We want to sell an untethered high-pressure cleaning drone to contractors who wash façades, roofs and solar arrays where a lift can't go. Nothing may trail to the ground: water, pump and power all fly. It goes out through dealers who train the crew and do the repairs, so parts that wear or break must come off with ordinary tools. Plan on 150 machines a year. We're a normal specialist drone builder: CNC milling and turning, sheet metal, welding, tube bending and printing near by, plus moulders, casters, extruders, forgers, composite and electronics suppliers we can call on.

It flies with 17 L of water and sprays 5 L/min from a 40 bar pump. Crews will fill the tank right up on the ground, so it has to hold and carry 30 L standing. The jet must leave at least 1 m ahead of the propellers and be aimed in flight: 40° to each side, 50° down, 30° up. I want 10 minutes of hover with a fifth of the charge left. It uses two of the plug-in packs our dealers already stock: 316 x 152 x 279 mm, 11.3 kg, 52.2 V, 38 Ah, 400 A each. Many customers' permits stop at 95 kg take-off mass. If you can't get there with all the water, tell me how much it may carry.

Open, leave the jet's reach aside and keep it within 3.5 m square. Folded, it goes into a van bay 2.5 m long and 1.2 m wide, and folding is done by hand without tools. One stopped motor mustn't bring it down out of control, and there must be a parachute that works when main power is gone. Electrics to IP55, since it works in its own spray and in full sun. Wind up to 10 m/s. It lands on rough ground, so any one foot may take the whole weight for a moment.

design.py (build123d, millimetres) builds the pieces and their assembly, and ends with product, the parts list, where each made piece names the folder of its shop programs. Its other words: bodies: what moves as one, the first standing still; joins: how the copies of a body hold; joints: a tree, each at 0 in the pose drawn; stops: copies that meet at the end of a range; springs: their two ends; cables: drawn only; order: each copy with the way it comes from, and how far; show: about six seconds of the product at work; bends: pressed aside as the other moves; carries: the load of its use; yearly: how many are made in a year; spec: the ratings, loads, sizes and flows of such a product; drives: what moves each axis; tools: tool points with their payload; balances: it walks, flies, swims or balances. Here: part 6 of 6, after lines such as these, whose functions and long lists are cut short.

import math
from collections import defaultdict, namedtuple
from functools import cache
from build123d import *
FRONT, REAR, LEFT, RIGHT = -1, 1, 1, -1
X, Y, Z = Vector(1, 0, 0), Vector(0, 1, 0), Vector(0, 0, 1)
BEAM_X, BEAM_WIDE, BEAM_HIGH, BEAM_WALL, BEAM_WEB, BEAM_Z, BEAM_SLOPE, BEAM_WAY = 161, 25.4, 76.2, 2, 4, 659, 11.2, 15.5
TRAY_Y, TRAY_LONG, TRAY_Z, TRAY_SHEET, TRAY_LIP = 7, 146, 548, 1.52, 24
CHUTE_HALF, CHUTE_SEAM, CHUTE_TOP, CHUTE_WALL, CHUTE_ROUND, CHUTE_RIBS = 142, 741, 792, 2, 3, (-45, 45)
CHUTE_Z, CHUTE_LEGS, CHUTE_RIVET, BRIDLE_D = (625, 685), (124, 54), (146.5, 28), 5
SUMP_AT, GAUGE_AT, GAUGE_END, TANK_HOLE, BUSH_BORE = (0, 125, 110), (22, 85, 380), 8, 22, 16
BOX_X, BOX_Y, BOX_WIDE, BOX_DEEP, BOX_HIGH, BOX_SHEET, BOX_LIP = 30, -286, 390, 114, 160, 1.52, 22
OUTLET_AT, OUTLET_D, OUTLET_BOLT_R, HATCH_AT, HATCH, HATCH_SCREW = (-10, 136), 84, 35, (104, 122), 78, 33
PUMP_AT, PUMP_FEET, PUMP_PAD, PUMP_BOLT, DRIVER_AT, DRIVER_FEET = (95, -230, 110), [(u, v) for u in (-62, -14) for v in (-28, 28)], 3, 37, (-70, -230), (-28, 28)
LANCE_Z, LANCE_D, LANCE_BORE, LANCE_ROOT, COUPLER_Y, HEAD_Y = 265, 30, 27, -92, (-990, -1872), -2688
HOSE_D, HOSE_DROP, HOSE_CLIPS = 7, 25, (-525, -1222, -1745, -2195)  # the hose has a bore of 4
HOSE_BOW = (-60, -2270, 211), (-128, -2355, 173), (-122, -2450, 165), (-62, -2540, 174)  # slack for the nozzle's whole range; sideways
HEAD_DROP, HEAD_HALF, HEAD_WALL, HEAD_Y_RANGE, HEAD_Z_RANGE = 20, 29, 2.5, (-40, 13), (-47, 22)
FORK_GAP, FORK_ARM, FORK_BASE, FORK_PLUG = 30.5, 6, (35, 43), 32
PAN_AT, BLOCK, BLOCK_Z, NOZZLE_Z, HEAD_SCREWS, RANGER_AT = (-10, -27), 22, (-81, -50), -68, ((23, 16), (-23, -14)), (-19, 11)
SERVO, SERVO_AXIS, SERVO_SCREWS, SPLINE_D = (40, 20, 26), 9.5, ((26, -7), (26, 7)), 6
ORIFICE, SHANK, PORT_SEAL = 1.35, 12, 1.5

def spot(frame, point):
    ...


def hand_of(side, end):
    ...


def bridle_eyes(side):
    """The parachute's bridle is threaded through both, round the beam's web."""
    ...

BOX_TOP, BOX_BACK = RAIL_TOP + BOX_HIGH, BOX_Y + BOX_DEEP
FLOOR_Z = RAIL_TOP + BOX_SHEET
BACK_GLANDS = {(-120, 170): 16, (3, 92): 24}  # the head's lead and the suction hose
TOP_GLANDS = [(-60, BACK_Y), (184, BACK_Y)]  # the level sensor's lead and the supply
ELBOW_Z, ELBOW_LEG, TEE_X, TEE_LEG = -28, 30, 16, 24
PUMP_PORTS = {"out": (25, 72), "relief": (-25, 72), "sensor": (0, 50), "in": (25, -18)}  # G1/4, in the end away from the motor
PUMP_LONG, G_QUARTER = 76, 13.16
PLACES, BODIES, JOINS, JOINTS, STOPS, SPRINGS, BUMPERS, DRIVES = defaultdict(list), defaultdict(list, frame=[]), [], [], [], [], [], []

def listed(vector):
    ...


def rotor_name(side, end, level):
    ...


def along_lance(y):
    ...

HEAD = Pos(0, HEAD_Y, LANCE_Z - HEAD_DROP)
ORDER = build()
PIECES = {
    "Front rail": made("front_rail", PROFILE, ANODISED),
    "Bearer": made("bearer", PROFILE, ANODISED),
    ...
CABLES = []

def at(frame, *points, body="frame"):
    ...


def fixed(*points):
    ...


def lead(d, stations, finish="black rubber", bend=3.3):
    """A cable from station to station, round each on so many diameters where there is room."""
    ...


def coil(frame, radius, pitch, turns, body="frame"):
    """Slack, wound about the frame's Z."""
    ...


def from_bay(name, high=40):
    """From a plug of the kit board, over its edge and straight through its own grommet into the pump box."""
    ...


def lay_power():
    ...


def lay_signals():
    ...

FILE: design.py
def lay_kit():
    driver = Pos(*DRIVER_AT, FLOOR_Z)
    port = lambda name, out: Vector(PUMP_AT) + Vector(-PUMP_LONG - out, *PUMP_PORTS[name])
    lead(6, from_bay("pump", 54) + at(driver, (-66, -16, 10), (-42, -16, 10)))
    lead(3, from_bay("driver", 34) + at(driver, (-66, 16, 10), (-42, 16, 10)))
    lead(7, at(driver, (14, -6, 10), (44, -6, 10)) + fixed((-24, -222, 112), (-6, BOX_BACK - 8, 124), (PUMP_AT[0] + 50, BOX_BACK - 8, 150), (PUMP_AT[0] + 50, PUMP_AT[1] + 28, PUMP_AT[2] + 31)))
    lead(3, from_bay("pressure", 34) + fixed((-66, -268, 168), port("sensor", 64), port("sensor", 40)))
    x, y = TOP_GLANDS[0]
    up = fixed((x - 30, y, 110), (x, y, BOX_TOP - 60), (x, y, 315), (-10, -140, 368), (8, -95, GAUGE_AT[2] + 19))
    lead(6, from_bay("level", 50) + up + at(Pos(GAUGE_AT), (0, -70, 15), (0, -24, 15)))
    (x, z), (u, w) = BACK_GLANDS
    tube = fixed((x, BOX_BACK - 16, z), (x, BOX_BACK + 24, z), (-20, BOX_BACK + 34, 196), (0, LANCE_ROOT + 18, 206), (0, LANCE_ROOT + 18, LANCE_Z))
    for y, body, following in zip(COUPLER_Y, ("frame", "middle lance"), ("middle lance", "tip lance")):  # each fold draws 80 out of a coil
        tube += at(along_lance(y), (0, 0, -290), body=body) + coil(along_lance(y + 250), 11, 40, 4, body) + at(along_lance(y), (0, 0, -55), body=body)
        tube += at(along_lance(y), (0, 0, 55), body=following)
    tube += at(HEAD, (0, FORK_BASE[0] - 6, HEAD_DROP), body="tip lance")
    lead(4, from_bay("head") + tube + at(HEAD, (-8, HEAD_Y_RANGE[1] + 5, 12), (-8, 0, 12), (HEAD_HALF - HEAD_WALL - SERVO[2], -4, 6), body="head"))
    lead(3, at(HEAD, (HEAD_HALF - HEAD_WALL - SERVO[2], -10, 0), (-6, -10, 0), (-6, PAN_AT[1], -8), (-6, PAN_AT[1], HEAD_Z_RANGE[0] + HEAD_WALL + SERVO[2]), body="head"))
    lead(3, at(HEAD, (HEAD_HALF - HEAD_WALL - SERVO[2], -14, 4), (RANGER_AT[0], -12, RANGER_AT[1]), (RANGER_AT[0], HEAD_Y_RANGE[0] + 18, RANGER_AT[1]), body="head"))
    # Water: sump, strainer, pump, bulkhead union, along the lance to the nozzle block; the relief valve returns to the suction tee
    spill, tee = port("relief", 46), port("in", 28)
    lead(8, fixed(spill, spill - X * 92, tee + Vector(-110, 0, 8), tee - X * 44, tee))
    lead(16, fixed(Vector(SUMP_AT) + (0, -40, -28), Vector(SUMP_AT) + (0, -110, -28), (u, -100, w), port("in", TEE_X) + Y * TEE_LEG))
    x, z = OUTLET_AT
    elbow = Vector(x - ELBOW_LEG, BOX_Y - BOX_SHEET - ELBOW_Z, z)
    lead(HOSE_D, fixed(port("out", 24), port("out", 114), elbow - X * 55, elbow), bend=5)  # one U of R34
    under = LANCE_Z - HOSE_DROP
    hose = fixed((x, BOX_Y - 21, z), (x, BOX_Y - 72, z), (-6, -405, under - 8), (0, -480, under), (0, COUPLER_Y[0] + 200, under))
    hose += at(Location(), (0, COUPLER_Y[0], under - 6), (0, HOSE_CLIPS[1] + 40, under), (0, HOSE_CLIPS[2] - 30, under), body="middle lance")
    hose += at(Location(), (0, COUPLER_Y[1] - 30, under - 6), (0, HOSE_CLIPS[3] + 20, under), (0, HOSE_CLIPS[3] - 30, under), body="tip lance")
    hose += at(Location(), *HOSE_BOW, body="tip lance")
    lead(HOSE_D, hose + at(HEAD * Pos(*PAN_AT, NOZZLE_Z), (0, 80, 0), (0, BLOCK / 2 + PORT_SEAL + 22, 0), body="nozzle"), bend=14)


def lay_bridle():
    """A loop of cord, 10 kN, in a braided wear sleeve, from each end of the parachute round the web of a side beam."""
    for side in (LEFT, RIGHT):
        halves = []
        for h, y in zip(bridle_eyes(side), (TRAY_Y - 2.6, TRAY_Y + 2.6)):
            top = CHUTE_SEAM - BRIDLE_D / 2 - 0.3
            halves.append(fixed((side * (CHUTE_HALF - 3), y, top), (side * (BEAM_X - 5), y, top), h.at - h.along * 8, h.at + h.along * 12))
        lead(BRIDLE_D, halves[0] + halves[1][::-1], "#d8d8d4 plastic")


lay_power()
lay_signals()
lay_kit()
lay_bridle()

SPIN = {rotor_name(side, end, level): -hand_of(side, end) * level for side in (LEFT, RIGHT) for end in (FRONT, REAR) for level in (1, -1)}


def washing(turns, **aim):
    moves = {rotor: 360 * turns * spin for rotor, spin in SPIN.items()} | {"pump": 540 * turns} | {name.replace("_", " "): angle for name, angle in aim.items()}
    return {"move": moves, "seconds": 1.3, "steady": True}


def jet(y):
    return listed(spot(HEAD * Pos(*PAN_AT, NOZZLE_Z), Y * y))


product = {
    "name": "High-pressure cleaning drone",
    "yearly": 150,
    "pieces": PIECES,
    "bodies": dict(BODIES),
    "joins": JOINS,
    "joints": JOINTS,
    "stops": STOPS,
    "springs": SPRINGS,
    "bends": BUMPERS,
    "drives": DRIVES,
    "tools": [{"on": "Tank-1", "at": [0, 90, 280], "payload_kg": 17}],
    "balances": True,
    # Rails. 52.2 V, 400 A a pack: packs -> sockets -> bus bars (50 mm2) in the sealed power case; each pack's own switch and protection cut it.
    #   Eight motors at their peak of 95 A, the kit and the avionics take 780 A of the 800; hover takes 300.
    #   Bus bars -> a jack in each corner -> plugs -> eight speed controllers, 120 A each (10 mm2 a pole) -> three phase leads to each sensorless motor; no brakes.
    #   Bus bars -> 2 A fuse -> flight controller, which has its own converter. -> 5 A fuse -> hub board (2 A). -> 30 A fuse -> kit board (18 A).
    # Hub board, 12 V 5 A with 4 A drawn, a resettable fuse in each branch: radio, both radars, headlamps (switched), stereo bar, camera and its tilt motor with
    #   angle sensor, parachute trigger, and in each arm's signal lead its lights and the inductive switch that reads its latch hook.
    # Data. The flight controller has three isolated CAN ports: one for the speed controllers alone, one for the sensors, one for the kit. If the first fails, it
    #   drives each controller by PWM, on leads that bypass the hub. Ethernet: camera -> radio; stereo bar and tail cameras -> flight controller <-> radio.
    #   Coax: two satellite and four radio antennas.
    # Kit board, 52.2 V: pump driver 18 A -> pump motor. 12 V 2 A: the lead in the lance, to both servos with their angle sensors and to the rangefinder.
    #   5 V: level and pressure sensors. The pump stops on a lost link, an empty tank or 45 bar.
    # Flight controller: it refuses take-off above 17 L, and shifts lift to the other diagonal when a motor stops.
    # Stop: the pilot's motor cut goes by CAN and PWM. The parachute trigger, on its own cell, raises a stop wire to every speed controller before it fires.
    "cables": CABLES,
    "order": ORDER,
    "show": [washing(2, camera_tilt=30), washing(4, nozzle_tilt=55, nozzle_pan=-45, camera_tilt=70), washing(6, nozzle_tilt=20, nozzle_pan=45),
             washing(8, nozzle_tilt=-30, nozzle_pan=-45, camera_tilt=10), washing(10, nozzle_tilt=0, nozzle_pan=0, camera_tilt=0)],
    "carries": [{"on": ["Tank-1"], "newtons": 295}],
    "spec": {"grams": 78100, "volts": 52.2, "ip": 55,  # carrier 42.5 kg, packs 22.6 kg, dry kit 13 kg
             "loads": [{"on": "Hub-1", "newtons": 280, "way": [0, 0, 1]}, {"on": "Hub-2", "newtons": 170, "way": [0, 0, 1]},  # one pod at full thrust
                       {"on": "Head fork-1", "newtons": 38, "way": [0, 0, -1]}],  # with the lance's weight, 108 N m at its root
             "flows": [{"of": "water", "bar": 40, "in": jet(BLOCK / 2 + 20), "out": jet(-BLOCK / 2 - PORT_SEAL - 17), "bore": 1}]},
}
